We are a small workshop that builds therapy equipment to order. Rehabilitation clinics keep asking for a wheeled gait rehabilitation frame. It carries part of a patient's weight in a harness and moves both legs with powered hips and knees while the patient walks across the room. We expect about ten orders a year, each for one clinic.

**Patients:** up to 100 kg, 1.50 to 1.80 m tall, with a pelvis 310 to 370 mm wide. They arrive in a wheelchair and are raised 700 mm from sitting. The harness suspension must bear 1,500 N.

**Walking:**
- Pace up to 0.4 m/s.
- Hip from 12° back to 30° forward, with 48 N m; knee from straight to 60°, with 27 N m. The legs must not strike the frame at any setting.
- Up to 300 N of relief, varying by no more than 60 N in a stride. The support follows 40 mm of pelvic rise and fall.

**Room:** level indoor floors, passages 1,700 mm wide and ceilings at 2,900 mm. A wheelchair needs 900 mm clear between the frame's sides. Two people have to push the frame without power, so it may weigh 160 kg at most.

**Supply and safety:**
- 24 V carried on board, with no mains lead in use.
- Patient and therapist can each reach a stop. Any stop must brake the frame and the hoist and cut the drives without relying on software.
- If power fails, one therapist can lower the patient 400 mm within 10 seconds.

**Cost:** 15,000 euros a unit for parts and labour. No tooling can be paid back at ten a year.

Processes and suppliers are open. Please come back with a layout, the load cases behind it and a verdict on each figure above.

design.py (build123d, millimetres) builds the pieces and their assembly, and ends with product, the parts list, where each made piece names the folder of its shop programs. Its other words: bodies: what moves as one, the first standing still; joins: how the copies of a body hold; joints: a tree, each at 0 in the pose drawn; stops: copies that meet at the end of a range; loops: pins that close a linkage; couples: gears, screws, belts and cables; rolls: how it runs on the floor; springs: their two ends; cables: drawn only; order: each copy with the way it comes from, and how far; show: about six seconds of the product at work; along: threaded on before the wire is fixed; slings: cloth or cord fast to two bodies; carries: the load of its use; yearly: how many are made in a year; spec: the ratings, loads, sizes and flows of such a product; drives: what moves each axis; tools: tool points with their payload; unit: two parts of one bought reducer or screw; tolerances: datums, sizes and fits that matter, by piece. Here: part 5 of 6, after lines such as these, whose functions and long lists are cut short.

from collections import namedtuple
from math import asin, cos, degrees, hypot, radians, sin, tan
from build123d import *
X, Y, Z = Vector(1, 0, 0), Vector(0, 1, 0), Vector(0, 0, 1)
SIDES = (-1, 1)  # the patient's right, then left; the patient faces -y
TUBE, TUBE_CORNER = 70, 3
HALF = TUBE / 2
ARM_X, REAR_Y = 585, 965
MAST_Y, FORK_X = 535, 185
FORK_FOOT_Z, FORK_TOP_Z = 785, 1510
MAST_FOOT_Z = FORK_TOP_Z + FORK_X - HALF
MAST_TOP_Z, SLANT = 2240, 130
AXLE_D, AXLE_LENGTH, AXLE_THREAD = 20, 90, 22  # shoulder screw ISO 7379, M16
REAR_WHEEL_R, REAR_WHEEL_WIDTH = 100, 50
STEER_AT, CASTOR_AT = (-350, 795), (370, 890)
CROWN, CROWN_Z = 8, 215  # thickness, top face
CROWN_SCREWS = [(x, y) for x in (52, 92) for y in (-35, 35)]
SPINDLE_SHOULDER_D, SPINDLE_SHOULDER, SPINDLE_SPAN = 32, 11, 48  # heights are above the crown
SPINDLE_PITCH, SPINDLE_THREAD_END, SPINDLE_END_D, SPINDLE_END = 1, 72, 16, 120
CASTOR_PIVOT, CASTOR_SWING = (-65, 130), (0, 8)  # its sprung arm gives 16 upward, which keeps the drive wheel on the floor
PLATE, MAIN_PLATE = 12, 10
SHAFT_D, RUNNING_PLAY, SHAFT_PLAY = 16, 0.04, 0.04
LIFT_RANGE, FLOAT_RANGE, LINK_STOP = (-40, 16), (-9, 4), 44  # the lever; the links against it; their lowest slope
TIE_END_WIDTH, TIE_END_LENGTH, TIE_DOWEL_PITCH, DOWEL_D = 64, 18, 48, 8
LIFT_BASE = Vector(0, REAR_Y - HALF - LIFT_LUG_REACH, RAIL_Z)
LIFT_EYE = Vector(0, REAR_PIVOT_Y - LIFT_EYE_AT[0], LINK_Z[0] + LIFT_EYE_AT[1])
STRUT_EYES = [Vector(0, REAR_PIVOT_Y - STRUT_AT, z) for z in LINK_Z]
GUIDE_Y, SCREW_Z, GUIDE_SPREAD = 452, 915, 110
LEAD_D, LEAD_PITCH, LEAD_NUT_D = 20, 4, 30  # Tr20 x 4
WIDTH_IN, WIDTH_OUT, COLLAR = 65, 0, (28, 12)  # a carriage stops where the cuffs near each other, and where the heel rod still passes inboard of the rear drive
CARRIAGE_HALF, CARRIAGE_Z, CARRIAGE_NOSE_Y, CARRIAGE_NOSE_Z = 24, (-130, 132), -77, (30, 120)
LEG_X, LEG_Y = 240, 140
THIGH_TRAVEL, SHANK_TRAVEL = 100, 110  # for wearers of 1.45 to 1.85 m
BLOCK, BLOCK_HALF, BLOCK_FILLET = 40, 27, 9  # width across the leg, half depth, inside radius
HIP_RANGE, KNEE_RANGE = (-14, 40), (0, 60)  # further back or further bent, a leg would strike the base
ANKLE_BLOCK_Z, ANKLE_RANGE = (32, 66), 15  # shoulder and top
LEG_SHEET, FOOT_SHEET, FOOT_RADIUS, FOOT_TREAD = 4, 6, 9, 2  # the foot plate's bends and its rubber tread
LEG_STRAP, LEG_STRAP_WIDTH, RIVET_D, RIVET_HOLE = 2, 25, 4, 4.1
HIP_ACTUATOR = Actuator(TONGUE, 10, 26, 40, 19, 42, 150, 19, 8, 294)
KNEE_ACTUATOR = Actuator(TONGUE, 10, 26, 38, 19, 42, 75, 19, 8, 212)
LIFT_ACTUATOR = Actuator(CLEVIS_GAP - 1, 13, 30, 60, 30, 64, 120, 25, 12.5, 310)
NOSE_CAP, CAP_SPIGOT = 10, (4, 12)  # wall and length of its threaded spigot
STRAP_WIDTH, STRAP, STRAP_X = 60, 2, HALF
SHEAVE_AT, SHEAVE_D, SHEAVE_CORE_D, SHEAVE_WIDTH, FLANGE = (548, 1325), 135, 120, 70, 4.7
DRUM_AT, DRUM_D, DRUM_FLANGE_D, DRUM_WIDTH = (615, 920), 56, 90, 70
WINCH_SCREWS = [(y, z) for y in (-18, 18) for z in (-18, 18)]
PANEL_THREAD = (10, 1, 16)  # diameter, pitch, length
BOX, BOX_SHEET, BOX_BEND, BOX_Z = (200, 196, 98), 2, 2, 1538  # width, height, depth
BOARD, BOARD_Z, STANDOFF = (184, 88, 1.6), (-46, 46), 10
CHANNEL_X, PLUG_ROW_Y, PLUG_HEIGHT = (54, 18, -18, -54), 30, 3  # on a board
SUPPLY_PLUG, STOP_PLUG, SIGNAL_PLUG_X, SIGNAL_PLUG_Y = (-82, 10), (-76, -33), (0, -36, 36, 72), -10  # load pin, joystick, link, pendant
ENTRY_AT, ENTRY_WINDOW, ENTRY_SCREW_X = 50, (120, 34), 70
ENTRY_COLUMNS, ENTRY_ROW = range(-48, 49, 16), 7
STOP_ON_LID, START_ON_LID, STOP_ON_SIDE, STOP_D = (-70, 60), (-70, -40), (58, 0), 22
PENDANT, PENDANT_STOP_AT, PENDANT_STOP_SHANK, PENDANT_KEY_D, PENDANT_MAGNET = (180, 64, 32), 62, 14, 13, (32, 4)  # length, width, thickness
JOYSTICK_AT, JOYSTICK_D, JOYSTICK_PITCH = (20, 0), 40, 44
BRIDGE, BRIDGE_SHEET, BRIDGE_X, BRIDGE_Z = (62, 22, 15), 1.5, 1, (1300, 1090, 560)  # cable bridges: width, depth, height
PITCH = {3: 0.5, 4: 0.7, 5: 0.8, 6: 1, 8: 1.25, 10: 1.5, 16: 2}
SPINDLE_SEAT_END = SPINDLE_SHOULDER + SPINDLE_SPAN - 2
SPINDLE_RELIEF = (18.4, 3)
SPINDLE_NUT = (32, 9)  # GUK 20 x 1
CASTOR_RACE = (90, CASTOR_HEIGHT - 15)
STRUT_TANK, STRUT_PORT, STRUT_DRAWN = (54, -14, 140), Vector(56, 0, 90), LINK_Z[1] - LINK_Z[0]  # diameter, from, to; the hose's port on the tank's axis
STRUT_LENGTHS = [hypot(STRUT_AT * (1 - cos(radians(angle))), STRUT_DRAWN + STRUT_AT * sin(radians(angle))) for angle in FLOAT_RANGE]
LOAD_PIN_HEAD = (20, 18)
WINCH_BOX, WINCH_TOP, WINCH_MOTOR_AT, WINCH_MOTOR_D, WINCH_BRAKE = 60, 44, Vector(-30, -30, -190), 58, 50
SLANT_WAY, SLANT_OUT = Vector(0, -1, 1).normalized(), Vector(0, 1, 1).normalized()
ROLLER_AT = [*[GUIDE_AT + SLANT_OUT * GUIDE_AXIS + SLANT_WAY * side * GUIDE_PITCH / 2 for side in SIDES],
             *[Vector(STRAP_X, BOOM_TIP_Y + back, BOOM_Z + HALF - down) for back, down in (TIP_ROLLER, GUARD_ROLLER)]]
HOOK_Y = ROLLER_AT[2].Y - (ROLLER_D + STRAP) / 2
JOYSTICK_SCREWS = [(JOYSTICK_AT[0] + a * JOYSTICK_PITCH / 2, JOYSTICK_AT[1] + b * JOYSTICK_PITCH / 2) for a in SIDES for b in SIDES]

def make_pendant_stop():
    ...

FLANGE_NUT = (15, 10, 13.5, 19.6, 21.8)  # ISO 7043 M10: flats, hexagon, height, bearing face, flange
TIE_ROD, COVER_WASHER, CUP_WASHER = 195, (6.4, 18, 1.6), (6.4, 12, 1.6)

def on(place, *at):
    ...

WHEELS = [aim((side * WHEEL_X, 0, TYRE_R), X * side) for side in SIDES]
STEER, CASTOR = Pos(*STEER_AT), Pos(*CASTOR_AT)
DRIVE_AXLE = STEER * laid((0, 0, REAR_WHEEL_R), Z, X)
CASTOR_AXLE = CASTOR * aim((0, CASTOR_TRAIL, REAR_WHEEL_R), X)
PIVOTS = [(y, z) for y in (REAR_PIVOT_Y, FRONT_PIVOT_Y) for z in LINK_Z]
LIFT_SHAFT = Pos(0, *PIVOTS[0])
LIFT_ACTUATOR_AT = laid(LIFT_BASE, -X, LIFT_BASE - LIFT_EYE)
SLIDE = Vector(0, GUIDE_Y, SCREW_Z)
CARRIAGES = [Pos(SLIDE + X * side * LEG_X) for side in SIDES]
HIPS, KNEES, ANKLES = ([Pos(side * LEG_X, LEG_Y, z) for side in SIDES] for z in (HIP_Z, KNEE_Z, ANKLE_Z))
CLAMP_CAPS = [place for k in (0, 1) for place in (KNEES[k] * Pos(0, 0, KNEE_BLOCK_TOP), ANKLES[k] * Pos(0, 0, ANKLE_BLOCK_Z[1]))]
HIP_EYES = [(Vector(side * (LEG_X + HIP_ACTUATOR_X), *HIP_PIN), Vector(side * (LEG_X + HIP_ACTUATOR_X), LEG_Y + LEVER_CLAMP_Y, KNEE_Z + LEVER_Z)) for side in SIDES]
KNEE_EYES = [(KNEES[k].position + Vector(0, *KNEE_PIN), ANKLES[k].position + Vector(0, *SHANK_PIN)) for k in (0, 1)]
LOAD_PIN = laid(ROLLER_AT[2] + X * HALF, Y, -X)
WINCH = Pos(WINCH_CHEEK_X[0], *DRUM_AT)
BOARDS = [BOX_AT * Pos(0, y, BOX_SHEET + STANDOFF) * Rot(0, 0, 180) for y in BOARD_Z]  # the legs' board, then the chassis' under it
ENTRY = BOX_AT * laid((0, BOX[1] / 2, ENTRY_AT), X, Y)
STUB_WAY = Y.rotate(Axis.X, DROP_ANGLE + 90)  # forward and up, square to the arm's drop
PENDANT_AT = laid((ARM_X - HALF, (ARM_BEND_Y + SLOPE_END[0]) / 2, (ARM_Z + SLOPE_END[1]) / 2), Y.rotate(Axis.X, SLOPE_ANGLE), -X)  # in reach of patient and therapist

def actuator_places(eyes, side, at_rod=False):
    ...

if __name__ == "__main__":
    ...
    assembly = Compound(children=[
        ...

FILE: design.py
        PENDANT_AT * Pos(PENDANT_STOP_AT, 0, PENDANT[2]) * make_pendant_stop(),  # Pendant stop-1
    ])


# ================================================================ product
def of(name, *numbers):
    return [f"{name}-{n}" for n in numbers or (1,)]


def run(name, first, last):
    return of(name, *range(first, last + 1))


def ones(*names):
    return [f"{name}-1" for name in names]


def made(material, finish, *names):
    return {name: {"folder": name.lower().replace(" ", "_"), "material": material, "finish": finish} for name in names}


def standard(size, *names, finish=None):
    return {name: {"bought": size, **({"finish": finish} if finish else {})} for name in names}


def unit(description, **parts):
    """A bought unit: each part is (finish, material, grams) or (finish, material, grams, threads)."""
    return {name.replace("_", " "): {"bought": description, **dict(zip(("finish", "material", "grams", "threads"), facts))} for name, facts in parts.items()}


def thread(male, d, start, end, pitch=None):
    return {"male": male, "d": d, "pitch": pitch or PITCH[d], "from": list(start), "to": list(end)}


def joins(kind, *pairs):
    return [[a, b, kind] for a, b in pairs]


def chain(*copies):
    return list(zip(copies, copies[1:]))


def put(copies, way=None, travel=40, **more):
    return {"put": copies, **({"from": list(way), "travel": travel} if way else {}), **more}


def aside(name, steps, way=None, travel=40, **more):
    """Built on the bench first, then put in as one."""
    return [{"group": name, "steps": steps}, put(["@" + name], way, travel, **more)]


def hinge(name, on, moves, at, axis=X, **more):
    return {"name": name, "type": "hinge", "on": on, "moves": moves, "at": list(at), "axis": list(axis), **more}


def slide(name, on, moves, at, axis, **more):
    return {**hinge(name, on, moves, at, axis, **more), "type": "slide"}


def spring(copy, *ends):
    return {"copy": copy, **{end: [body, list(at)] for end, (body, at) in zip(("from", "to"), ends)}}


def actuator_joints(name, on, eyes, stroke):
    """An actuator swings about its fixed eye, and its rod slides."""
    return [hinge(f"{name} actuator swing", on, f"{name} actuator", eyes[0]),
            slide(f"{name} stroke", f"{name} actuator", f"{name} actuator rod", eyes[1], (eyes[1] - eyes[0]).normalized(), range=stroke)]


WHITE, ALU, STEEL, BLACK, YELLOW, BLUE = "white paint", "aluminium", "steel", "black paint", "#e3d41c plastic", "#1e2159 plastic"
SIDE_NAMES = ("right", "left")
RELEASE = ("#c0281e plastic", "PA6-GF30", 10)
PANEL_SHANK = thread(True, PANEL_THREAD[0], (0, 0, 0), (0, 0, -PANEL_THREAD[2]), PANEL_THREAD[1])

PIECES = {
    **made("structural steel S355", WHITE, "Lower crossbar", "Lower corner", "Lower rail", "Lower post", "Upper crossbar", "Upper corner", "Right arm", "Left arm", "Arm slope", "Arm drop", "Wheel leg",
           "Upper post", "Post arm", "Deck post", "Castor post", "Fork leg", "Fork shoulder", "Rung", "Back stub", "Right mast", "Left mast", "Mast slant", "Right boom", "Left boom", "Knee brace",
           "Drive deck", "Castor plate", "Lift lug", "Axle boss", "Tapped boss", "Stop stub"),
    **made("mild steel S235", WHITE, "Battery tray", "Strap guide", "Sheave cheek", "Cable bridge", "Panel lug"),
    **made("mild steel S235", "zinc steel", "Hub spacer"),
    **made("steel C45", "blackened steel", "Spindle"),
    **made("stainless steel 303", "stainless steel", "Link shaft", "Joint pin", "Joint spacer", "Sheave pin"),
    **made("alloy steel 42CrMo4", "blackened steel", "Clevis pin", "Roller pin", "Eye stud"),  # bar as sold, 30 HRC
    **made("aluminium 7075-T6", ALU, "Arm rod", "Thigh tube", "Shank tube", "Thigh rod", "Shank rod", "Lever rod", "Heel rod"),
    **made("hardened shaft steel", STEEL, "Guide rod"),
    **made("aluminium 6061-T6", ALU, "Steering housing", "Crown", "Pivot block", "Link bar", "Link tie", "Lift clevis", "End plate", "Rod support", "Carriage", "Hip block", "Link head", "Knee block",
           "Ankle block", "Foot block", "Rod clamp", "Motor cheek", "Bearing cheek", "Drum", "Upper bar", "Lift lever", "Thigh clamp", "Shank clamp", "Clamp cap", "Rod stop"),
    **made("aluminium 6061-T6", "#8d8d89 anodised aluminium", "Hip plate", "Lift plate"),
    **made("aluminium 6061-T6", "#c9b878 anodised aluminium", "Sheave"),
    **made("aluminium 5052-H32", ALU, "Right cuff", "Left cuff", "Right foot plate", "Left foot plate", "Pelvis cup"),
    **made("aluminium 5052-H32", "#cfd2d4 paint", "Control box", "Box lid"),
    **made("acetal (POM)", "black plastic", "Roller"),
    **made("foam", "grey plastic", "Cuff pad", "Tongue pad", "Pelvis pad"),
    **made("rubber", "#77797c rubber", "Foot tread"),
    **made("PA12", "#d9b512 plastic", "Battery cover"),
    **made("FR4", "green plastic", "Drive board"),
    **unit("scooter wheel 13 x 3.00 with tubeless tyre 130/60-13", Front_rim=(ALU, "aluminium A356", 2600), Front_tyre=("#2b2b2b rubber", "rubber", 3400)),
    **unit("ISO 7379 shoulder screw 20 x 90, M16", Axle=("blackened steel", "alloy steel 42CrMo4", 320, [thread(True, 16, (0, 0, -AXLE_LENGTH), (0, 0, -AXLE_LENGTH - AXLE_THREAD))])),
    **unit("self-locking bearing nut GUK 20 x 1", Spindle_nut=("zinc steel", "steel C45", 30, [thread(False, 20, (0, 0, 0), (0, 0, SPINDLE_NUT[1]), SPINDLE_PITCH)])),
    **unit("flanged lock nut ISO 7043 M10", Joint_nut=("blackened steel", "steel C45", 13, [thread(False, 10, (0, 0, 0), (0, 0, FLANGE_NUT[2]))])),
    **unit("tapered roller bearing 30205", Steering_cone=(STEEL, "bearing steel 100Cr6", 100), Steering_cup=(STEEL, "bearing steel 100Cr6", 50)),
    **unit("parallel key DIN 6885 A 5 x 5 x 25", Spindle_key=(STEEL, "steel C45", 5)),
    **unit("wheelchair motor 24 V 250 W, geared 39:1, with spring brake, freewheel lever and Hall encoder", Freewheel_lever=RELEASE,
           Travel_gearbox=(ALU, "aluminium A380", 1700, [thread(False, 8, (x, y, CROWN_Z - CROWN), (x, y, CROWN_Z - CROWN - 16)) for x, y in CROWN_SCREWS]), Travel_motor=(BLACK, "steel", 2600),
           Travel_shaft=(STEEL, "steel C45", 450, [thread(False, 8, (0, 0, 0.5 - REAR_WHEEL_WIDTH / 2), (0, 0, 20.5 - REAR_WHEEL_WIDTH / 2))])),
    **unit("drive wheel 200 x 50, keyed bore 20", Drive_wheel=(ALU, "aluminium A356", 800), Drive_tyre=("black rubber", "rubber", 750)),
    **unit("DC motor 24 V 60 W, worm geared 300:1, with hollow shaft 16, absolute angle sensor, and 8 mm hex socket in its tail with a hand crank", Steering_gearbox=(BLACK, "aluminium A380", 1200), Steering_sleeve=(STEEL, "steel C45", 200),
           Steering_stage=(ALU, "aluminium A380", 450), Steering_motor=(BLACK, "steel", 1100)),
    **unit("sprung swivel castor 200 x 50, 200 kg, with two compression springs 3 x 26 x 100, 5 N/mm", Castor_top=("zinc steel", "steel DC01", 650), Castor_fork=("zinc steel", "steel DC01", 1100),
           Castor_arm=("zinc steel", "steel DC01", 400), Castor_spring=(STEEL, "spring steel", 55), Castor_wheel=("grey plastic", "PP", 300), Castor_tyre=("black rubber", "rubber", 750)),
    **unit("air spring strut 190 x 30, piston 45, 28 bar, damped, with two 0.3 l tanks and oil end cushion", Float_strut=(BLACK, "aluminium 7075-T6", 680), Float_strut_rod=("chrome", "steel C45", 210)),
    **unit("bulkhead Schrader fill valve M10 x 1 with cap and hose, 28 bar", Fill_valve=("brass", "brass C360", 25, [PANEL_SHANK])),
    **unit("linear actuator 24 V 100 W, 6 kN at 5 mm/s, stroke 150, self-locking, with manual lowering, potentiometer and end switches", Lift_actuator=("#8d8d89 paint", "aluminium 6063-T6", 2200),
           Lowering_lever=RELEASE, Lift_actuator_cap=("black plastic", "PA6-GF30", 25), Lift_actuator_rod=("chrome", "steel C45", 500)),
    **unit("ball screw linear actuator 24 V 150 W, 400 N at 320 mm/s, 430 mm/s unloaded, stroke 220, with potentiometer and end switches", Hip_actuator=("#c8cacf paint", "aluminium 6063-T6", 1150),
           Hip_actuator_cap=("black plastic", "PA6-GF30", 15), Hip_actuator_rod=("chrome", "steel C45", 170)),
    **unit("ball screw linear actuator 24 V 150 W, 600 N at 200 mm/s, stroke 85, with potentiometer and end switches", Knee_actuator=("#c8cacf paint", "aluminium 6063-T6", 900),
           Knee_actuator_cap=("black plastic", "PA6-GF30", 15), Knee_actuator_rod=("chrome", "steel C45", 130)),
    **unit("lead screw Tr20 x 4, right and left hand, with two bronze nuts", Lead_screw=("blackened steel", "steel C45", 1300), Lead_nut=("bronze", "phosphor bronze", 150)),
    **unit("disc handwheel 74 with grip, bore 16", Handwheel=("chrome", "aluminium A356", 110, [thread(False, 6, (17, 0, 7), (8, 0, 7))])),
    **unit("shaft collar DIN 705 A 16", Stop_collar=("zinc steel", "free-cutting steel 11SMnPb30", 38, [thread(False, 6, (COLLAR[0] / 2, 0, COLLAR[1] / 2), (SHAFT_D / 2, 0, COLLAR[1] / 2))])),
    **unit("flanged plain bush ISO 3547 16 x 18 x 12, PTFE lined", **{name: ("bronze", "phosphor bronze", 7) for name in ("Link_bush", "Lever_bush", "Screw_bush", "Guide_bush", "Winch_bush", "Sheave_bush")}),
    **unit("large washer ISO 7093 8", End_washer=("zinc steel", "steel DC01", 6)),
    **unit("large washer ISO 7093 6", Cover_washer=("zinc steel", "steel DC01", 3)),
    **unit("spacer ring 10 x 13.5 x 1.5", Roller_ring=("zinc steel", "steel DC01", 1)),
    **unit("ribbed rubber plug for tube 16 x 2.5", Rod_plug=("#b9bbbe rubber", "rubber", 2)),
    **unit("spring anchor post M6", Spring_post=("blackened steel", "steel C45", 13, [thread(True, 6, (0, 0, 0), (0, 0, -10))])),
    **unit("tension spring 2.8 x 20 x 74, 8 N/mm, with eyes", Ankle_spring=(STEEL, "spring steel", 47)),
    **unit("hook-and-loop webbing strap 25 mm", Cuff_strap=("grey plastic", "fabric", 8)),
    **unit("hook-and-loop shoe strap 25 mm", Foot_strap=("grey plastic", "fabric", 12)),
    **unit("two-piece pelvic positioning belt 38 mm, adjustable, with swivel eyes and push-button buckle", Pelvis_belt=("grey plastic", "fabric", 16), Pelvis_belt_eye=("zinc steel", "steel DC01", 11),
           Pelvis_buckle=("grey plastic", "PA6-GF30", 40), Pelvis_tongue=("zinc steel", "steel DC01", 25)),
    **unit("Bowden release cable with red pull handle, bulkhead M10 x 1", Lowering_handle=("#c0281e plastic", "PA6-GF30", 50, [PANEL_SHANK])),
    **unit("DC hoist motor 24 V 150 W, hypoid geared 200:1, with spring brake and its release lever, centrifugal lowering brake, Hall encoder and limit switches", Brake_lever=RELEASE,
           Winch_gearmotor=(BLACK, "aluminium A380", 2600, [thread(False, 6, (0, y, z), (-12, y, z)) for y, z in WINCH_SCREWS]), Winch_shaft=(STEEL, "steel C45", 340)),
    **unit("load pin 10 mm with keeper, 3 kN, 0 to 3 V output", Load_pin=("stainless steel", "stainless steel 304", 90)),
    **unit("polyester webbing strap 60 mm, 22 kN, with sewn eye", Strap=("#20222e plastic", "fabric", 160), Strap_fall=("#20222e plastic", "fabric", 70), Strap_coil=("#20222e plastic", "fabric", 75)),
    **unit("full-body webbing harness EN 361 with a locking snap hook, 22 kN, on its back ring", Hook=("brass", "steel", 190), Back_ring=("brass", "steel", 45), Back_yoke=(YELLOW, "fabric", 60), Shoulder_strap=(YELLOW, "fabric", 90), Front_strap=(BLUE, "fabric", 30),
           Buckle=("brass", "steel", 45), Keeper=("black plastic", "fabric", 3), Chest_strap=(BLUE, "fabric", 20), Waist_belt=(YELLOW, "fabric", 90), Leg_loop=(BLUE, "fabric", 55)),
    **unit("sealed lead-acid battery 12 V 22 Ah", Battery=("#8a8d92 plastic", "ABS", 6000)),
    **unit("battery main switch 24 V 100 A", Main_switch=("#b5241c plastic", "PA6-GF30", 140)),
    **unit("five-way fuse holder with 100 A, 60 A, 40 A and two 5 A fuses", Fuse_holder=("black plastic", "PA6-GF30", 130)),
    **unit("contactor 24 V 100 A with auxiliary contact, coil 4 W with diode", Contactor=("black plastic", "PA6-GF30", 280)),
    **unit("cable entry plate with 14 rubber grips", Cable_entry=("black plastic", "PA6-GF30", 70)),
    **unit("emergency stop switch 22 mm, twist release, normally closed, 24 V 6 A", Stop_button=("#c0281e plastic", "PC", 30, [thread(True, STOP_D, (0, 0, 0), (0, 0, -14), 1)]),
           Stop_contact=("black plastic", "PA6-GF30", 30, [thread(False, STOP_D, (0, 0, -BOX_SHEET), (0, 0, -BOX_SHEET - 13), 1)])),
    **unit("start push button switch 22 mm, normally open, 24 V 6 A", Start_button=("#2c8a3c plastic", "PC", 15, [thread(True, STOP_D, (0, 0, 0), (0, 0, -14), 1)]),
           Start_contact=("black plastic", "PA6-GF30", 30, [thread(False, STOP_D, (0, 0, -BOX_SHEET), (0, 0, -BOX_SHEET - 13), 1)])),
    **unit("hand pendant 3.3 V with holding magnet, display, eight keys and emergency stop switch", Pendant_magnet=("chrome", "neodymium magnet", 24), Pendant_keys=("black plastic", "PC", 15),
           Pendant=("#cfd2d4 plastic", "ABS", 190, [thread(False, STOP_D, *[(PENDANT_STOP_AT, 0, PENDANT[2] - down) for down in (0, PENDANT_STOP_SHANK + 2)], 1)]),
           Pendant_stop=("#c0281e plastic", "PC", 25, [thread(True, STOP_D, (0, 0, 0), (0, 0, -PENDANT_STOP_SHANK), 1)])),
    **unit("two-axis Hall joystick 3.3 V", Joystick=("black plastic", "PA6-GF30", 95, [thread(False, 4, (x - JOYSTICK_AT[0], y - JOYSTICK_AT[1], 0), (x - JOYSTICK_AT[0], y - JOYSTICK_AT[1], -9)) for x, y in JOYSTICK_SCREWS])),
    **standard("BEARING 6004", "Wheel bearing inner", "Wheel bearing outer"),
    **standard("BEARING 6202", "Leg bearing inner", "Leg bearing outer"),
    **standard("BEARING 6900", "Roller bearing inner", "Roller bearing outer"),
    **standard("ISO4762 M3x6", "Board screw"),
    **standard("ISO4762 M4x16", "Entry screw"),
    **standard("ISO4762 M5x16", "Switchgear screw"),
    **standard("ISO4762 M5x30", "Rod screw", "Clamp screw", finish="blackened steel"),
    **standard("ISO4762 M6x16", "Housing screw", "Steering screw", finish="blackened steel"),
    **standard("ISO4762 M6x20", "Winch screw", finish="blackened steel"),
    **standard("ISO4762 M6x25", "Slide screw", "Cheek screw", finish="blackened steel"),
    **standard("ISO4762 M6x30", "Length screw", finish="blackened steel"),
    **standard("ISO4762 M8x20", "Crown screw", "Castor screw"),
    **standard("ISO4762 M8x25", "Pivot screw", finish="blackened steel"),
    **standard("ISO4762 M8x30", "Tie screw", finish="blackened steel"),
    **standard("ISO4762 M8x50", "Clevis screw", finish="blackened steel"),
    **standard("ISO4762 M10x30", "Plate screw", finish="blackened steel"),
    **standard("ISO7380 M4x8", "Lid screw", "Joystick screw"),
    **standard("ISO7380 M5x12", "Cuff screw", finish="blackened steel"),
    **standard("ISO7380 M6x12", "Strap screw"),
    **standard("ISO7380 M6x16", "Cup screw"),
    **standard("ISO7380 M6x20", "Foot screw", "Belt screw", finish="blackened steel"),
    **standard("ISO7380 M8x16", "End screw", finish="blackened steel"),
    **standard("ISO7380 M10x16", "Box screw"),
    **standard("ISO10642 M6x16", "Spindle screw"),
    **standard("ISO4026 M6x6", "Collar set screw"),
    **standard("ISO4026 M6x10", "Pivot set screw", "Handwheel set screw", "Nut set screw"),
    **standard("ISO4026 M6x16", "Guide set screw"),
    **standard("ISO4035 M8x1", "Socket nut"),
    **standard("ISO4035 M10x1", "Panel nut"),
    **standard("ISO7089 M6", "Cup washer"),
    **standard(f"ISO2338 {DOWEL_D}x{BLOCK}", "Stop pin"),
    **standard(f"ISO2338 {DOWEL_D}x{2 * PLATE}", "Tie dowel"),
    **standard("ISO7040 M5", "Switchgear nut"),
    **standard("ISO7040 M6", "Tie nut"),
    **standard("ISO7040 M8", "Castor nut"),
    **standard(f"RIVET {RIVET_D}x{LEG_STRAP + LEG_SHEET}", "Cuff rivet"),
    **standard(f"RIVET {RIVET_D}x{LEG_STRAP + FOOT_SHEET}", "Foot rivet"),
    **standard("DIN6799 8", "Clevis clip", "Roller clip", "Eye clip", "Load pin clip"),
    **standard("DIN6799 12", "Sheave clip"),
    **standard(f"ROD M6x{TIE_ROD}", "Tie rod"),
    **standard("CLINCH M4", "Clinch nut"),
    **standard(f"STANDOFF M3x{STANDOFF + BOX_SHEET}", "Standoff"),
    **standard("JACK 5.5x2.1", "Charging socket"),
}
PIECES["Spindle"]["threads"] = [thread(True, 20, (0, 0, SPINDLE_SEAT_END + SPINDLE_RELIEF[1]), (0, 0, SPINDLE_THREAD_END), SPINDLE_PITCH)]
for name, a in (("Lift actuator", LIFT_ACTUATOR), ("Hip actuator", HIP_ACTUATOR), ("Knee actuator", KNEE_ACTUATOR)):
    for part, male in ((name, False), (f"{name} cap", True)):
        PIECES[part]["threads"] = [thread(male, 2 * (a.rod_r + CAP_SPIGOT[0]), (0, 0, NOSE_CAP - a.nose), (0, 0, NOSE_CAP - a.nose + CAP_SPIGOT[1]), 1.5)]
for name in ("Back stub", "Right boom", "Left boom", "Stop stub"):
    PIECES[name]["inside"] = "#26262a paint"  # bare mill scale in the open ends


def leg_names(k):
    """Numbers the copies of leg k (0 right, 1 left), of which each leg has count."""
    return lambda name, count, *numbers: of(name, *[k * count + n for n in numbers or range(1, count + 1)])


def belt_half(k):
    return of("Pelvis belt", k + 1) + of("Pelvis belt eye", k + 1) + of(("Pelvis tongue", "Pelvis buckle")[k])

def leg_bodies(k):
    own, side = leg_names(k), SIDE_NAMES[k]

    def fork(n):
        return own("Leg bearing outer", 6, 2 * n - 1, 2 * n)

    def tongue(n):
        return own("Leg bearing inner", 6, 2 * n - 1, 2 * n) + own("Joint spacer", 6, 2 * n - 1, 2 * n) + own("Joint pin", 3, n) + own("Joint nut", 3, n)

    def clamp(n):
        return own("Link head", 2, n) + own("Clamp cap", 2, n) + own("Length screw", 4, 2 * n - 1, 2 * n)

    return {
        f"{side} carriage": own("Carriage", 1) + own("Guide bush", 4) + own("Lead nut", 1) + own("Nut set screw", 1) + own("Arm rod", 2) + own("Hip block", 1) + own("Rod screw", 15, 1, 2, 3, 4)
        + fork(1) + own("Eye stud", 2, 1) + own("Eye clip", 2, 1) + own("Stop pin", 2, 1)
        + own("Pelvis cup", 1) + own("Pelvis pad", 1) + own("Cup washer", 2) + own("Cup screw", 2) + belt_half(k) + own("Belt screw", 1),
        f"{side} thigh": own("Thigh clamp", 1) + clamp(1) + own("Thigh tube", 2) + own("Lever rod", 2) + own("Rod screw", 15, 5, 6, 7, 8) + tongue(1) + own("Rod clamp", 2, 1)
        + own("Clamp screw", 3, 1, 2) + own("Rod plug", 3, 1, 2) + own("Eye stud", 2, 2) + own("Eye clip", 2, 2),
        f"{side} lower thigh": own("Knee block", 1) + own("Thigh rod", 2) + own("Rod stop", 4, 1, 2) + own("Rod screw", 15, 9, 10) + fork(2) + own("Stop pin", 2, 2) + own("Clevis pin", 2, 3) + own("Clevis clip", 2, 3),
        f"{side} shank": own("Shank clamp", 1) + clamp(2) + own("Shank tube", 2) + own("Rod screw", 15, 11, 12) + tongue(2) + own("Clevis pin", 2, 4) + own("Clevis clip", 2, 4)
        + of(f"{side.title()} cuff") + own("Cuff pad", 1) + own("Tongue pad", 1) + own("Cuff strap", 1) + own("Cuff rivet", 4) + own("Cuff screw", 2),
        f"{side} lower shank": own("Ankle block", 1) + own("Shank rod", 2) + own("Rod stop", 4, 3, 4) + own("Rod screw", 15, 13, 14) + tongue(3) + own("Spring post", 4, 3, 4) + own("Ankle spring", 2),
        f"{side} foot": own("Foot block", 1) + own("Heel rod", 1) + own("Rod screw", 15, 15) + fork(3) + own("Rod clamp", 2, 2) + own("Clamp screw", 3, 3) + own("Rod plug", 3, 3) + own("Spring post", 4, 1, 2)
        + of(f"{side.title()} foot plate") + own("Foot tread", 1) + own("Foot screw", 2) + own("Foot strap", 1) + own("Foot rivet", 2),
        f"{side} hip actuator": own("Hip actuator", 1) + own("Hip actuator cap", 1),
        f"{side} hip actuator rod": own("Hip actuator rod", 1),
        f"{side} knee actuator": own("Knee actuator", 1) + own("Knee actuator cap", 1),
        f"{side} knee actuator rod": own("Knee actuator rod", 1),
        f"{side} wheel": own("Front rim", 1) + own("Front tyre", 1) + own("Wheel bearing outer", 2),
    }


def leg_joints(k):
    """With the hips at most 25 under their standing height, a leg is clear of the base at every width, length and steering angle that its stops allow.
    The controller keeps hips that are up to 80 under their standing height from -8 on, and lower ones from 5 on.
    At both ends of hip and knee the stop pin meets its slot's end while the actuator has 5 mm of stroke or more left."""
    side = SIDE_NAMES[k]
    return [
        hinge(f"{side} wheel", "frame", f"{side} wheel", WHEELS[k].position),
        slide(f"{side} carriage", "mast", f"{side} carriage", CARRIAGES[k].position, X * SIDES[k], range=[-WIDTH_IN, WIDTH_OUT]),
        hinge(f"{side} hip", f"{side} carriage", f"{side} thigh", HIPS[k].position, -X, range=list(HIP_RANGE)),
        hinge(f"{side} knee", f"{side} lower thigh", f"{side} shank", KNEES[k].position, range=list(KNEE_RANGE)),
        hinge(f"{side} ankle", f"{side} lower shank", f"{side} foot", ANKLES[k].position, -X, range=[-ANKLE_RANGE, ANKLE_RANGE]),
        *[slide(f"{side} {link} length", f"{side} {link}", f"{side} lower {link}", CLAMP_CAPS[n].position, -Z, range=[0, travel], holds_by=[f"Clamp cap-{n + 1}", f"{link.title()} rod-{2 * k + 1}"])
          for n, (link, travel) in enumerate((("thigh", THIGH_TRAVEL), ("shank", SHANK_TRAVEL)), 2 * k)],
        *actuator_joints(f"{side} hip", f"{side} carriage", HIP_EYES[k], [-87.5, 132.5]),
        *actuator_joints(f"{side} knee", f"{side} lower thigh", KNEE_EYES[k], [-6, 79]),
    ]


MAST_WELDMENT = [*run("Fork leg", 1, 2), *run("Fork shoulder", 1, 2), *run("Rung", 1, 2), *run("Mast slant", 1, 2), *run("Knee brace", 1, 2), *run("Sheave cheek", 1, 2), *run("Tapped boss", 7, 10),
                 *ones("Back stub", "Right mast", "Left mast", "Right boom", "Left boom", "Strap guide"), "Panel lug-2"]
HARNESS_PARTS = [*ones("Hook", "Back ring", "Back yoke", "Chest strap", "Waist belt"), *run("Buckle", 1, 6), *[copy for name in ("Shoulder strap", "Front strap", "Keeper", "Leg loop") for copy in of(name, 1, 2)]]
BODIES = {
    "frame": ones("Lower crossbar"),
    "steering": [*ones("Spindle", "Spindle nut", "Spindle key", "Crown", "Travel gearbox", "Travel motor", "Freewheel lever", "Steering sleeve"), *run("Steering cone", 1, 2), *run("Spindle screw", 1, 4), *run("Crown screw", 1, 4)],
    "drive wheel": ones("Travel shaft", "Drive wheel", "Drive tyre", "End washer", "End screw"),
    "castor fork": ["Castor fork-1", *run("Castor spring", 1, 2)],
    "castor arm": ones("Castor arm"),
    "castor wheel": ones("Castor wheel", "Castor tyre"),
    "lift lever": ["Lift lever-1", *run("Lever bush", 1, 2), *of("Clevis pin", 2, 7), *of("Clevis clip", 2, 7)],
    "lower link": [*run("Link bar", 1, 2), *run("Link bush", 1, 4), "Link tie-1", *run("Tie screw", 1, 4), *run("Tie dowel", 1, 4)],
    "upper link": [*run("Upper bar", 1, 2), *run("Link bush", 5, 8), "Link tie-2", *run("Tie screw", 5, 8), *run("Tie dowel", 5, 8), "Lift clevis-1", *run("Clevis screw", 1, 2), "Clevis pin-8", "Clevis clip-8"],
    "float strut": ones("Float strut"),
    "float strut rod": ones("Float strut rod"),
    "lift actuator": ones("Lift actuator", "Lift actuator cap", "Lowering lever"),
    "lift actuator rod": ones("Lift actuator rod"),
    "mast": [*MAST_WELDMENT, *ones("Hip plate", "Motor cheek", "Bearing cheek", "Winch gearmotor", "Brake lever", "Lowering handle", "Winch bush", "Sheave pin", "Load pin", "Load pin clip", "Strap", "Strap fall"), "Panel nut-2",
             *run("Plate screw", 5, 8), *run("Pivot block", 5, 8), *run("Pivot screw", 9, 16), *run("Pivot set screw", 5, 8), *run("Link shaft", 3, 4), *of("End washer", 4, 5, 8, 9), *of("End screw", 4, 5, 8, 9),
             *run("Slide screw", 1, 8), *[copy for name in ("End plate", "Rod support", "Guide rod", "Screw bush", "Sheave clip") for copy in of(name, 1, 2)],
             *[copy for name in ("Stop collar", "Collar set screw", "Guide set screw", "Cheek screw", "Winch screw") for copy in run(name, 1, 4)],
             *run("Roller pin", 1, 3), *run("Roller clip", 1, 6), *run("Roller bearing inner", 1, 8), *run("Roller ring", 1, 8)],
    "width screw": ones("Lead screw", "Handwheel", "Handwheel set screw"),
    "drum": [*ones("Winch shaft", "Drum", "Strap coil"), *run("Strap screw", 1, 2)],
    "sheave": ["Sheave-1", *run("Sheave bush", 1, 2)],
    **{f"roller {n}": of("Roller", n) + of("Roller bearing outer", 2 * n - 1, 2 * n) for n in (1, 2, 3, 4)},
    "harness": HARNESS_PARTS,
    **leg_bodies(0), **leg_bodies(1),
}

JOINTS = [
    hinge("steering", "frame", "steering", (*STEER_AT, CROWN_Z + SPINDLE_SHOULDER + SPINDLE_SPAN / 2), Z, range=[-60, 60]),
    hinge("travel", "steering", "drive wheel", DRIVE_AXLE.position),
    hinge("castor swivel", "frame", "castor fork", (*CASTOR_AT, CASTOR_RACE[1]), Z),
    hinge("castor spring", "castor fork", "castor arm", on(CASTOR, 0, *CASTOR_PIVOT), range=list(CASTOR_SWING)),
    hinge("castor wheel", "castor arm", "castor wheel", CASTOR_AXLE.position),
    hinge("hip height", "frame", "lift lever", LIFT_SHAFT.position, -X, range=list(LIFT_RANGE)),  # the hips go 53 lower than the shortest leg needs to stand
    hinge("float", "lift lever", "lower link", LIFT_SHAFT.position, -X, range=list(FLOAT_RANGE), holds_by="load"),  # the strut's air carries it, with 1 N/mm at the hips
    hinge("strut swing", "lift lever", "float strut", STRUT_EYES[0]),
    slide("strut stroke", "float strut", "float strut rod", STRUT_EYES[1], Z, range=[length - STRUT_DRAWN for length in STRUT_LENGTHS]),
    hinge("upper link", "frame", "upper link", (0, *PIVOTS[1]), -X),
    hinge("mast pivot", "lower link", "mast", (0, *PIVOTS[2])),
    *actuator_joints("lift", "frame", (LIFT_BASE, LIFT_EYE), [-105, 45]),
    hinge("hip width", "mast", "width screw", SLIDE, range=[-WIDTH_IN * 360 / LEAD_PITCH, WIDTH_OUT * 360 / LEAD_PITCH]),
    hinge("winch", "mast", "drum", (STRAP_X, *DRUM_AT), -X, range=[-600, 720]),  # the strap leaves the drum's front, so this sense pays it out
    {"name": "strap lift", "type": "cord", "on": "mast", "moves": "harness", "at": [STRAP_X, HOOK_Y, ROLLER_AT[2].Z], "axis": [0, 0, -1], "range": [-388, 465]},
    hinge("sheave", "mast", "sheave", (STRAP_X, *SHEAVE_AT)),
    *[hinge(f"roller {n + 1}", "mast", f"roller {n + 1}", at) for n, at in enumerate(ROLLER_AT)],
    *leg_joints(0), *leg_joints(1),
]

# MIG fillet and butt welds. Each boss is welded to both walls of its tube, ground flush where a plate lies, and tapped afterwards.
# Before coating, the tube ends that stay open are deburred to 0.3 by hand, inside and out.
WELDS = [
    *[pair for n, arm in ((1, "Right arm-1"), (2, "Left arm-1")) for pair in chain("Lower crossbar-1", *(f"{name}-{n}" for name in ("Lower corner", "Lower rail", "Wheel leg", "Arm drop", "Arm slope")), arm, f"Upper corner-{n}", "Upper crossbar-1")],
    *chain("Lower crossbar-1", "Lower post-1", "Upper crossbar-1", "Upper post-1", "Post arm-1"),
    *[pair for n in (1, 2) for pair in (*chain("Lower corner-1", f"Deck post-{n}", "Drive deck-1"), ("Lower crossbar-1", f"Lift lug-{n}"), (f"Wheel leg-{n}", f"Axle boss-{n}"), (f"Arm drop-{n}", f"Stop stub-{n}"))],
    *chain("Lower corner-2", "Castor post-1", "Castor plate-1"), ("Lower crossbar-1", "Battery tray-1"),
    ("Upper post-1", "Cable bridge-1"), ("Upper crossbar-1", "Cable bridge-2"), ("Lower post-1", "Cable bridge-3"),
    *[(tube, f"Tapped boss-{n + 1}") for n, tube in enumerate(["Lower post-1"] * 4 + ["Upper post-1"] * 2 + ["Fork leg-1"] * 2 + ["Fork leg-2"] * 2)],
    *[pair for n, side in ((1, "Right"), (2, "Left")) for pair in (*chain(f"Fork leg-{n}", f"Fork shoulder-{n}", f"{side} mast-1", f"Mast slant-{n}", f"{side} boom-1", f"Knee brace-{n}", f"{side} mast-1"),
                                                                   ("Rung-1", f"Fork leg-{n}"), ("Rung-2", f"Fork leg-{n}"), ("Rung-2", f"Sheave cheek-{n}"))],
    ("Right mast-1", "Left mast-1"), ("Right boom-1", "Left boom-1"), ("Rung-1", "Back stub-1"), ("Mast slant-2", "Strap guide-1"), ("Lower post-1", "Panel lug-1"), ("Fork leg-2", "Panel lug-2"),
]
PRESSED = [
    *[(f"Wheel bearing outer-{n + 1}", f"Front rim-{n // 2 + 1}") for n in range(4)],
    *[(f"Steering cup-{n}", "Steering housing-1") for n in (1, 2)], ("Spindle key-1", "Spindle-1"),
    *[(f"Link bush-{n + 1}", f"{('Link', 'Upper')[n // 4]} bar-{n // 2 % 2 + 1}") for n in range(8)],
    *[(f"Guide bush-{n + 1}", f"Carriage-{n // 4 + 1}") for n in range(8)],
    *[pair for n in (1, 2) for pair in ((f"Screw bush-{n}", f"End plate-{n}"), (f"Sheave bush-{n}", "Sheave-1"))], ("Winch bush-1", "Bearing cheek-1"),
    *[(f"Lever bush-{n}", "Lift lever-1") for n in (1, 2)], *[(f"Roller bearing outer-{n + 1}", f"Roller-{n // 2 + 1}") for n in range(8)],
    *[(f"Leg bearing outer-{n + 1}", f"{('Hip', 'Knee', 'Foot')[n % 6 // 2]} block-{n // 6 + 1}") for n in range(12)],
    *[pair for k in (0, 1) for pair in zip(leg_names(k)("Rod plug", 3), leg_names(k)("Lever rod", 2) + of("Heel rod", k + 1))],
    *[(f"Stop pin-{n + 1}", f"{('Hip', 'Knee')[n % 2]} block-{n // 2 + 1}") for n in range(4)],
    *[(f"Tie dowel-{n + 1}", copy) for n in range(8) for copy in (f"{('Link', 'Upper')[n // 4]} bar-{n // 2 % 2 + 1}", f"Link tie-{n // 4 + 1}")],
    *[(copy, "Control box-1") for copy in run("Standoff", 1, 12) + run("Clinch nut", 1, 6)],
]


def leg_bonds(k):
    """Every rod and tube is bonded in its sockets with retaining compound, so that its cross screws don't bear the walking loads."""
    own = leg_names(k)
    ends = {"Arm rod": own("Carriage", 1) + own("Hip block", 1), "Thigh tube": own("Link head", 2, 1) + own("Thigh clamp", 1), "Lever rod": own("Thigh clamp", 1), "Thigh rod": own("Knee block", 1),
            "Shank tube": own("Link head", 2, 2) + own("Shank clamp", 1), "Shank rod": own("Ankle block", 1)}
    return [*[(rod, block) for name, blocks in ends.items() for rod in own(name, 2) for block in blocks], own("Heel rod", 1) + own("Foot block", 1), *zip(own("Rod stop", 4), own("Thigh rod", 2) + own("Shank rod", 2))]


# Screws in tapped holes and set screws go in with medium threadlocker, dowels with retaining compound; every nut on a through screw is self-locking.
JOINS = [
    *joins("weld", *WELDS), *joins("press", *PRESSED),
    *joins("clamp", *[(f"Rod clamp-{2 * k + n}", copy) for k in (0, 1) for n, rods in ((1, leg_names(k)("Lever rod", 2)), (2, of("Heel rod", k + 1))) for copy in rods]),
    *joins("glue", *leg_bonds(0), *leg_bonds(1)),
    *joins("glue", *[(f"{soft}-{k + 1}", f"{side.title()} {sheet}-1") for k, side in enumerate(SIDE_NAMES) for soft, sheet in (("Cuff pad", "cuff"), ("Tongue pad", "cuff"), ("Foot tread", "foot plate"))]),
    *joins("glue", *[(f"Pelvis pad-{n}", f"Pelvis cup-{n}") for n in (1, 2)]),
    *joins("magnet", ("Pendant magnet-1", "Arm slope-2")), *joins("glue", ("Pendant magnet-1", "Pendant-1"), ("Pendant keys-1", "Pendant-1")),  # a bonded magnet and a membrane keypad
    *joins("tie", ("Strap fall-1", "Hook-1")),  # the strap's end is an eye, sewn round the hook's bar
    *joins("sew", ("Strap fall-1", "Strap-1")),
]


def leg_joint_steps(k, n):
    own, out = leg_names(k), X * SIDES[k]
    return [put(own("Joint pin", 3, n), -out, 65), put(own("Joint nut", 3, n), out, 20)]


def bearing_steps(k, n):
    own = leg_names(k)
    return [put(copies, way, 15) for m, way in ((2 * n - 1, -X), (2 * n, X)) for copies in (own("Joint spacer", 6, m), own("Leg bearing inner", 6, m) + own("Leg bearing outer", 6, m))]


def leg_steps(k):
    own, out, side = leg_names(k), X * SIDES[k], SIDE_NAMES[k]

    def lock(*numbers):
        return put(own("Rod screw", 15, *numbers), -X, 40)

    def actuator(name):
        return own(name, 1) + own(f"{name} cap", 1) + own(f"{name} rod", 1)

    def link(n, name, head, foot):
        """The rods go down through the clamp block, and the tubes close it over their stops."""
        return [put(own(f"{name} clamp", 1)), put(own(f"{name} rod", 2), Z, 120), put(own("Rod stop", 4, 2 * n - 1, 2 * n), Z, 15), put(own(f"{name} tube", 2), Z, 120), put(own("Link head", 2, n), Z), lock(*head),
                put(own("Clamp cap", 2, n), -X, 25), put(own("Length screw", 4, 2 * n - 1, 2 * n), -X), *foot]

    return [
        *aside(f"{side} hip", [put(own("Hip block", 1)), *bearing_steps(k, 1), put(own("Arm rod", 2), Y), lock(3, 4)], -Y), lock(1, 2),
        *aside(f"{side} thigh", [*link(1, "Thigh", (5, 6), aside(f"{side} knee", [put(own("Knee block", 1)), *bearing_steps(k, 2)], -Z, 45)), put(own("Lever rod", 2), Y), lock(7, 8, 9, 10),
                                 put(own("Rod clamp", 2, 1), Y, 130), put(own("Clamp screw", 3, 1, 2), -X), put(own("Rod plug", 3, 1, 2), Y, 15)], -Z, 60),
        *leg_joint_steps(k, 1), put(own("Stop pin", 2, 1), out, 45),
        *aside(f"{side} cup", [put(own("Pelvis cup", 1)), put(own("Pelvis pad", 1), Z, 70)], -out, 20), put(own("Cup washer", 2), -out, 15), put(own("Cup screw", 2), -out, 30),
        put(belt_half(k), -out, 15), put(own("Belt screw", 1), -out, 25),
        *aside(f"{side} shank", [*link(2, "Shank", (11, 12), [put(own("Ankle block", 1), -Z)]), lock(13, 14), put(own("Spring post", 4, 3, 4), out, 15),
                                 *aside(f"{side} cuff", [put(of(f"{side.title()} cuff")), put(own("Cuff strap", 1), -Y), put(own("Cuff rivet", 4, 1, 2), -X, 15), put(own("Cuff rivet", 4, 3, 4), X, 15),
                                                         put(own("Cuff pad", 1), Z, 80), put(own("Tongue pad", 1), out, 15)], -out, 20),
                                 put(own("Cuff screw", 2), -out, 15)], -Z, 80), *leg_joint_steps(k, 2), put(own("Stop pin", 2, 2), out, 45),
        *aside(f"{side} foot", [put(own("Foot block", 1)), *bearing_steps(k, 3), put(own("Heel rod", 1), Y), lock(15), put(own("Rod clamp", 2, 2), Y, 100), put(own("Clamp screw", 3, 3), -X),
                                put(own("Rod plug", 3, 3), Y, 15), put(own("Spring post", 4, 1, 2), out, 15),
                                *aside(f"{side} foot plate", [put(of(f"{side.title()} foot plate")), put(own("Foot strap", 1), -Y), put(own("Foot rivet", 2), Y, 15), put(own("Foot tread", 1), -Z, 15)], -out, 20),
                                put(own("Foot screw", 2), -out, 25)], -Z, 70), *leg_joint_steps(k, 3),
        put(own("Ankle spring", 2), out, 15),
        put(actuator("Knee actuator"), -Y), put(own("Clevis pin", 2, 3, 4), -out, 50), put(own("Clevis clip", 2, 3, 4), -Y, 20),
        put(own("Eye stud", 2), out, 15), put(actuator("Hip actuator"), out), put(own("Eye clip", 2), -Y, 20),
    ]


def mirrored_steps(name, travel=80):
    return [put(of(name, k + 1), X * side, travel) for k, side in enumerate(SIDES)]


def pivot_steps(first, way, *between):
    """Four blocks on a plate, what sits between them, and their two shafts."""
    return [put(run("Pivot block", first, first + 3), way), put(run("Pivot screw", 2 * first - 1, 2 * first + 6), -way), *between, put(run("Link shaft", (first + 1) // 2, (first + 3) // 2), X, 200),
            put(run("Pivot set screw", first, first + 3), way, 15)]


def from_below(last):
    """The way to a place between the two plates: under the hip plate, up, and a last move sideways."""
    return [list(last), [0, 0, -400], [0, -700, 0]]


def link_steps(k):
    """The right or the left bars of both links."""
    out = X * SIDES[k]
    return [*[step for bar, n in (("Link bar", k + 1), ("Upper bar", k + 3)) for step in aside(f"link bar {n}", [put(of(bar, k + 1)), put(of("Link bush", 2 * n - 1, 2 * n), -out, 15)], path=from_below(out * 20))],
            put(run("End washer", 2 + 4 * k, 5 + 4 * k), out, 10), put(run("End screw", 2 + 4 * k, 5 + 4 * k), out, 20)]


def roller_steps(n, way):
    ends = [put(copies, out, 15) for m, out in ((2 * n - 1, -X), (2 * n, X)) for copies in (of("Roller bearing inner", m) + of("Roller bearing outer", m), of("Roller ring", m))]
    return aside(f"roller {n}", [put(of("Roller", n)), *ends], way)


def carriage_steps(k):
    own = leg_names(k)
    return aside(f"carriage {k + 1}", [put(own("Carriage", 1)), put(own("Guide bush", 4, 1, 2), -X, 15), put(own("Guide bush", 4, 3, 4), X, 15)], X * SIDES[k], 140)


BASE_STEPS = [
    put(ones("Lower crossbar")), put(run("Lower corner", 1, 2), Z, 80), put(run("Lower rail", 1, 2), Z, 80), put(run("Deck post", 1, 2), -Z), put(ones("Drive deck"), -Z), put(ones("Castor post"), -Z),
    put(ones("Castor plate"), -Z), put(ones("Battery tray"), -Z), put(run("Lift lug", 1, 2), -Y), put(ones("Lower post"), Z), put(run("Tapped boss", 1, 4), -Y, 80), put(ones("Upper crossbar"), Z),
    put(run("Upper corner", 1, 2), Z, 80), put(ones("Right arm", "Left arm"), Z, 80), *mirrored_steps("Arm slope"), *mirrored_steps("Arm drop"), put(run("Stop stub", 1, 2), STUB_WAY), *mirrored_steps("Wheel leg"), *mirrored_steps("Axle boss"),
    put(ones("Upper post"), Z), put(run("Tapped boss", 5, 6), Y, 80), put(ones("Post arm"), Z, 80), put(run("Cable bridge", 1, 3), Y), put(ones("Panel lug"), X),
]
RUNNING_GEAR_STEPS = [
    *[step for k, side in enumerate(SIDES) for step in (
        *aside(f"{SIDE_NAMES[k]} wheel", [put(of("Front rim", k + 1) + of("Front tyre", k + 1)), put(of("Wheel bearing inner", 2 * k + 1) + of("Wheel bearing outer", 2 * k + 1), X * -side, 20),
                                          put(of("Hub spacer", k + 1), X * side, 70), put(of("Wheel bearing inner", 2 * k + 2) + of("Wheel bearing outer", 2 * k + 2), X * side, 20)], X * side, 60),
        put(of("Axle", k + 1), X * side, 120))],
    *aside("steering head", [put(ones("Steering housing")), put(of("Steering cup", 1), -Z, 20), put(of("Steering cup", 2), Z, 35)], -Z, 20), put(run("Housing screw", 1, 4), -Z, 20),
    *aside("drive unit", [put(ones("Spindle")), put(ones("Crown"), -Z, 15), put(run("Spindle screw", 1, 4), -Z, 20), put(ones("Travel gearbox", "Travel motor", "Travel shaft", "Freewheel lever"), -Z, 20),
                          put(run("Crown screw", 1, 4), Z, 25), put(ones("Drive wheel", "Drive tyre"), -X, 60), put(ones("End washer"), -X, 10), put(ones("End screw"), -X, 20), put(of("Steering cone", 1), Z, 115)], -Z, 125),
    put(of("Steering cone", 2), Z, 80), put(ones("Spindle nut"), Z, 65), put(ones("Spindle key"), X, 10), put(ones("Steering gearbox", "Steering sleeve", "Steering stage", "Steering motor"), Z, 50), put(run("Steering screw", 1, 4), Z, 20),
    put(ones("Castor top", "Castor fork", "Castor arm", "Castor wheel", "Castor tyre") + run("Castor spring", 1, 2), -Z, 20), put(run("Castor screw", 1, 4), -Z, 22),
    put(run("Castor nut", 1, 2), path=[[0, 0, 15], [-80, 0, 0], [0, 0, -300]]), put(run("Castor nut", 3, 4), Z, 15),
]
SUPPLY_STEPS = [
    put(ones("Main switch", "Fuse holder", "Contactor"), Y, 100), put(run("Switchgear screw", 1, 6), Z, 80), put(run("Switchgear nut", 1, 6), -Z, 15),
    put(ones("Charging socket"), -X, 20), put(ones("Socket nut"), X, 12),
    *aside("batteries", [put(of("Battery", 1)), put(of("Battery", 2), X, 20), put(ones("Battery cover"), Z, 20)], -Y, 220), put(run("Tie rod", 1, 2), -Z, 200), put(run("Tie nut", 1, 2), -Z, 15),
    put(run("Cover washer", 1, 2), Z, 20), put(run("Tie nut", 3, 4), Z, 20),
]
LIFT_PLATE_STEPS = [
    put(ones("Lift plate")),
    *pivot_steps(1, -Y, *aside("lift lever", [put(ones("Lift lever")), put(of("Lever bush", 1), -X, 15), put(of("Lever bush", 2), X, 15)], -Y), put(run("Stop collar", 5, 6), -Y)),
    put(run("Collar set screw", 5, 6), -Y, 10),
]
HIP_PLATE_STEPS = [
    put(ones("Hip plate")), put(run("Rod support", 1, 2), -Y, 20), put(run("Slide screw", 5, 8), Y, 30), *pivot_steps(5, Y),
    *aside("winch", [put(ones("Motor cheek")), put(ones("Winch gearmotor", "Winch shaft", "Brake lever"), -X, 110), put(run("Winch screw", 1, 4), X, 25),
                     *aside("drum", [put(ones("Drum")), put(ones("Strap coil"), in_place="wound"), put(run("Strap screw", 1, 2), Y, 15)], X, 90),
                     *aside("outer cheek", [put(ones("Bearing cheek")), put(ones("Winch bush"), -X, 15)], X, 20)], Y, 80), put(run("Cheek screw", 1, 4), -Y, 30),
    put(run("Guide rod", 1, 2), X, 350), *mirrored_steps("Stop collar", 200), put(run("Collar set screw", 1, 2), Z, 10),
    put(["Lead screw-1", *run("Lead nut", 1, 2)], -Y, 30), *carriage_steps(0), *carriage_steps(1), put(run("Nut set screw", 1, 2), -Y, 15),
    put(of("Stop collar", 3), -X, 80), put(of("Stop collar", 4), X, 80), put(run("Collar set screw", 3, 4), Z, 10),
    *[step for k, side in enumerate(SIDES) for step in aside(f"end plate {k + 1}", [put(of("End plate", k + 1)), put(of("Screw bush", k + 1), X * -side, 15)], X * side)],
    put(run("Slide screw", 1, 4), Y, 30), put(run("Guide set screw", 1, 4), -Y, 20), put(ones("Handwheel"), -X, 25), put(ones("Handwheel set screw"), Z, 15),
]
MAST_STEPS = [
    put(of("Rung", 1)), put(ones("Back stub"), -Y), *mirrored_steps("Fork leg"), put(run("Tapped boss", 7, 10), -Y, 80), *aside("upper rung", [put(of("Rung", 2)), put(run("Sheave cheek", 1, 2), -Z)], Y, 100),
    *[put([copy], Y, 80) for copy in run("Fork shoulder", 1, 2) + ones("Right mast", "Left mast")], *mirrored_steps("Mast slant"),
    *[put(ones(f"{side.title()} boom"), X * s, 80) for s, side in zip(SIDES, SIDE_NAMES)], *mirrored_steps("Knee brace"), put(ones("Strap guide"), SLANT_OUT), put(of("Panel lug", 2), X),
    *[step for n, way in enumerate((SLANT_OUT, SLANT_OUT, -Y, -Y), 1) for step in roller_steps(n, way)],
    put(run("Roller pin", 1, 3), X, 85), put(run("Roller clip", 1, 6), -Y, 25), put(ones("Load pin"), X, 85), put(ones("Load pin clip"), -Y, 25),
    *aside("sheave", [put(ones("Sheave")), put(of("Sheave bush", 1), -X, 15), put(of("Sheave bush", 2), X, 15)], Y, 130), put(ones("Sheave pin"), -X, 90), put(run("Sheave clip", 1, 2), -Z, 25),
    *aside("hip plate", HIP_PLATE_STEPS, -Y, 220), put(run("Plate screw", 5, 8), -Y, 35),
]
CONTROL_STEPS = [
    *aside("control box", [put(ones("Control box")), put(run("Standoff", 1, 12), -Y, 15), put(run("Clinch nut", 1, 2), X, 10), put(run("Clinch nut", 3, 4), -X, 10), put(run("Clinch nut", 5, 6), Z, 10),
                           put(ones("Cable entry"), -Z, 15), put(run("Entry screw", 1, 2), -Z, 20)], Y, 130), put(run("Box screw", 1, 2), Y, 20),
    put(run("Drive board", 1, 2), Y, 100), put(run("Board screw", 1, 12), Y, 10), put(of("Stop button", 2), X, 20), put(of("Stop contact", 2), -X, 15),
    *aside("lid", [put(ones("Box lid")), put(ones("Stop button", "Start button"), Y, 20), put(ones("Stop contact", "Start contact"), -Y, 15), put(ones("Joystick"), -Y, 75), put(run("Joystick screw", 1, 4), Y, 12)], Y, 50),
    put(run("Lid screw", 1, 2), -X, 12), put(run("Lid screw", 3, 4), X, 12), put(ones("Pendant", "Pendant magnet", "Pendant keys", "Pendant stop"), -X),
    *[step for k, side in enumerate(SIDES) for step in (put(of("Stop button", k + 3), X * -side, 20), put(of("Stop contact", k + 3), path=[list(X * side * 14), list(STUB_WAY * 80)]))],
]
ORDER = [
    *BASE_STEPS, *RUNNING_GEAR_STEPS, *SUPPLY_STEPS,
    *aside("lift plate", LIFT_PLATE_STEPS, -Y), put(run("Plate screw", 1, 4), -Y, 35),
    *aside("mast", MAST_STEPS, -Y, 200), *link_steps(0),
    put(ones("Link tie"), X, 200), *aside("upper tie", [put(of("Link tie", 2)), put(ones("Lift clevis"), -Z, 20), put(run("Clevis screw", 1, 2), Z, 55)], Z, 100), *link_steps(1),
    put(of("Tie dowel", 1, 2, 5, 6), -X, 30), put(of("Tie dowel", 3, 4, 7, 8), X, 30), put(of("Tie screw", 1, 2, 5, 6), -X, 35), put(of("Tie screw", 3, 4, 7, 8), X, 35),
    put(ones("Float strut", "Float strut rod"), -Y, 60), put(of("Clevis pin", 7), path=from_below(-X * 55)), put(of("Clevis pin", 8), path=[[-55, 0, 0], [0, -55, 0], [0, 0, -400], [0, -700, 0]]), put(run("Clevis clip", 7, 8), -Y, 20),
    put(ones("Lift actuator", "Lift actuator cap", "Lift actuator rod", "Lowering lever"), path=[[0, -70, 0], [0, 0, -40], [15, 0, 0], [0, -700, 0]]), put(run("Clevis pin", 1, 2), -X, 140), put(run("Clevis clip", 1, 2), -Y, 20),
    put(ones("Fill valve", "Lowering handle"), Z, 20), put(run("Panel nut", 1, 2), -Z, 20),
    *leg_steps(0), *leg_steps(1), *CONTROL_STEPS,
    put(HARNESS_PARTS, -Y, 200), put(ones("Strap", "Strap fall"), in_place="threaded"),
]

GREY, RED, DARK = "#9a9ca0 rubber", "#b5241c rubber", "black rubber"


def cable(d, finish, *runs):
    """Each run is a body and the corners of the cable's way on it, bent at 3.5 d; between two runs the cable hangs in a loop."""
    through = []
    for body, *corners in runs:
        corners = [Vector(corner) for corner in corners]
        ways = [(b - a).normalized() for a, b in zip(corners, corners[1:])]
        points = [(corners[0], ways[0])]
        for corner, before, after in zip(corners[1:], ways, ways[1:]):
            reach = 3.5 * d * tan(radians(before.get_angle(after)) / 2)
            points += [(corner - before * reach, before), (corner + after * reach, after)]
        through += [[body, list(at), list(way)] for at, way in (*points, (corners[-1], ways[-1]))]
    return {"d": d, "finish": finish, "through": through}


def down_the_post(column, row, *from_plug):
    """From a plug in the box, out through a grip of the entry plate, and into a lane under the cable bridges; the lane's x and y come with it."""
    grip = on(ENTRY, ENTRY_COLUMNS[column], -row * ENTRY_ROW, 0)
    lane = (BRIDGE_X + 0.53 * ENTRY_COLUMNS[column], REAR_Y + HALF + 10 + 5 * row)
    return [*from_plug, grip + Z * 15, grip - Z * 28, (*lane, BRIDGE_Z[0] + 40)], lane


def from_board(board, x, y, row):
    """Straight up from a plug, to the level at which its cable crosses the board."""
    return [on(BOARDS[board], x, y, PLUG_HEIGHT), on(BOARDS[board], x, y, ENTRY_AT + row * ENTRY_ROW - BOX_SHEET - STANDOFF)]


def drive_way(board, channel, column):
    row = 1 - 2 * board
    return down_the_post(column, row, *from_board(board, CHANNEL_X[channel], PLUG_ROW_Y, row))


def round_the_post(way, side, x, z):
    """Leaves the lane under the upper crossbar, and starts a loop forward beside the lift plate."""
    corners, lane = way
    return ("frame", *corners, (*lane, z), (side * x, lane[1], z - 40), (side * x, lane[1] - 30, z - 100))


def leg_cables(k):
    side, name = SIDES[k], SIDE_NAMES[k]
    hip, knee = (actuator_places(eyes[k], side) for eyes in (HIP_EYES, KNEE_EYES))
    motor_end, x = -HIP_ACTUATOR.neck - HIP_ACTUATOR.box - HIP_ACTUATOR.motor, side * LEG_X
    front, under = GUIDE_Y - CARRIAGE_HALF - 4, SCREW_Z + CARRIAGE_NOSE_Z[0] - 4
    return [
        cable(6, GREY, round_the_post(drive_way(0, 1 + k, 1 + 4 * k), side, 150, 1000),
              (f"{name} hip actuator", on(hip, HIP_ACTUATOR.offset, 0, motor_end - 15), on(hip, HIP_ACTUATOR.offset, 0, motor_end))),
        cable(6, GREY, round_the_post(drive_way(0, 3 * k, 6 * k), side, 165, 1020),
              (f"{name} carriage", (x, front, 770), (x, front, under), (x, LEG_Y + 150, under), (x, LEG_Y + 130, under - 25)),
              (f"{name} thigh", (x, LEG_Y + 70, 845), (x, LEG_Y + 28, 845), (x, LEG_Y + 28, 790), (x + side * 24, LEG_Y + 20, 745), (x + side * 24, LEG_Y + 10, 715), (x + side * 40, LEG_Y + 10, 695)),
              (f"{name} knee actuator", on(knee, KNEE_ACTUATOR.offset, 0, 10 - KNEE_ACTUATOR.neck), on(knee, KNEE_ACTUATOR.offset, 0, -KNEE_ACTUATOR.neck))),
    ]


def chassis_cables():
    (steer, steer_lane), (travel, travel_lane), (lift, lift_lane) = (drive_way(1, n, n) for n in (1, 2, 3))
    winch_end = on(WINCH, *WINCH_MOTOR_AT)
    lift_end = [on(LIFT_ACTUATOR_AT, LIFT_ACTUATOR.offset + LIFT_ACTUATOR.box_r + out, 0, -LIFT_ACTUATOR.neck - LIFT_ACTUATOR.box / 2) for out in (10, 0)]
    load_pin, pin_end = down_the_post(2, 1, *from_board(1, SIGNAL_PLUG_X[0], SIGNAL_PLUG_Y, 1)), on(LOAD_PIN, LOAD_PIN_HEAD[0] / 2, 0, -11)
    back, flank = MAST_Y + HALF + 3, TUBE + 3
    return [
        cable(7, DARK, ("frame", *steer, (*steer_lane, 410), (-170, steer_lane[1], 410), (-190, steer_lane[1], 345), (-240, 930, 345), (-270, 780, 345), on(STEER, 42, -15, 345))),
        cable(8, DARK, ("frame", *travel, (*travel_lane, 385), (-150, travel_lane[1], 385), (-165, travel_lane[1], 320), (-185, 985, 270)), ("steering", on(STEER, 70, 85, 217), on(STEER, 70, 85, 202))),
        cable(7, DARK, ("frame", *lift, (*lift_lane, 520), (lift_lane[0], 1020, 490), (-110, 1020, 470), (-140, 990, 470)), ("lift actuator", *lift_end)),
        cable(7, GREY, round_the_post(drive_way(1, 0, 0), -1, 120, 960), ("mast", winch_end - Z * 15, winch_end)),
        cable(4, GREY, round_the_post(load_pin, 1, 135, 980),
              ("mast", (FORK_X, back, 800), (FORK_X, back, FORK_TOP_Z), (flank + 5, back, MAST_FOOT_Z), (flank, MAST_Y + 20, MAST_FOOT_Z + 70), (flank, MAST_Y + 20, MAST_TOP_Z + 10),
               (flank, MAST_Y - SLANT, pin_end.Z), (flank, pin_end.Y + 80, pin_end.Z), pin_end + Y * 40, pin_end)),
    ]
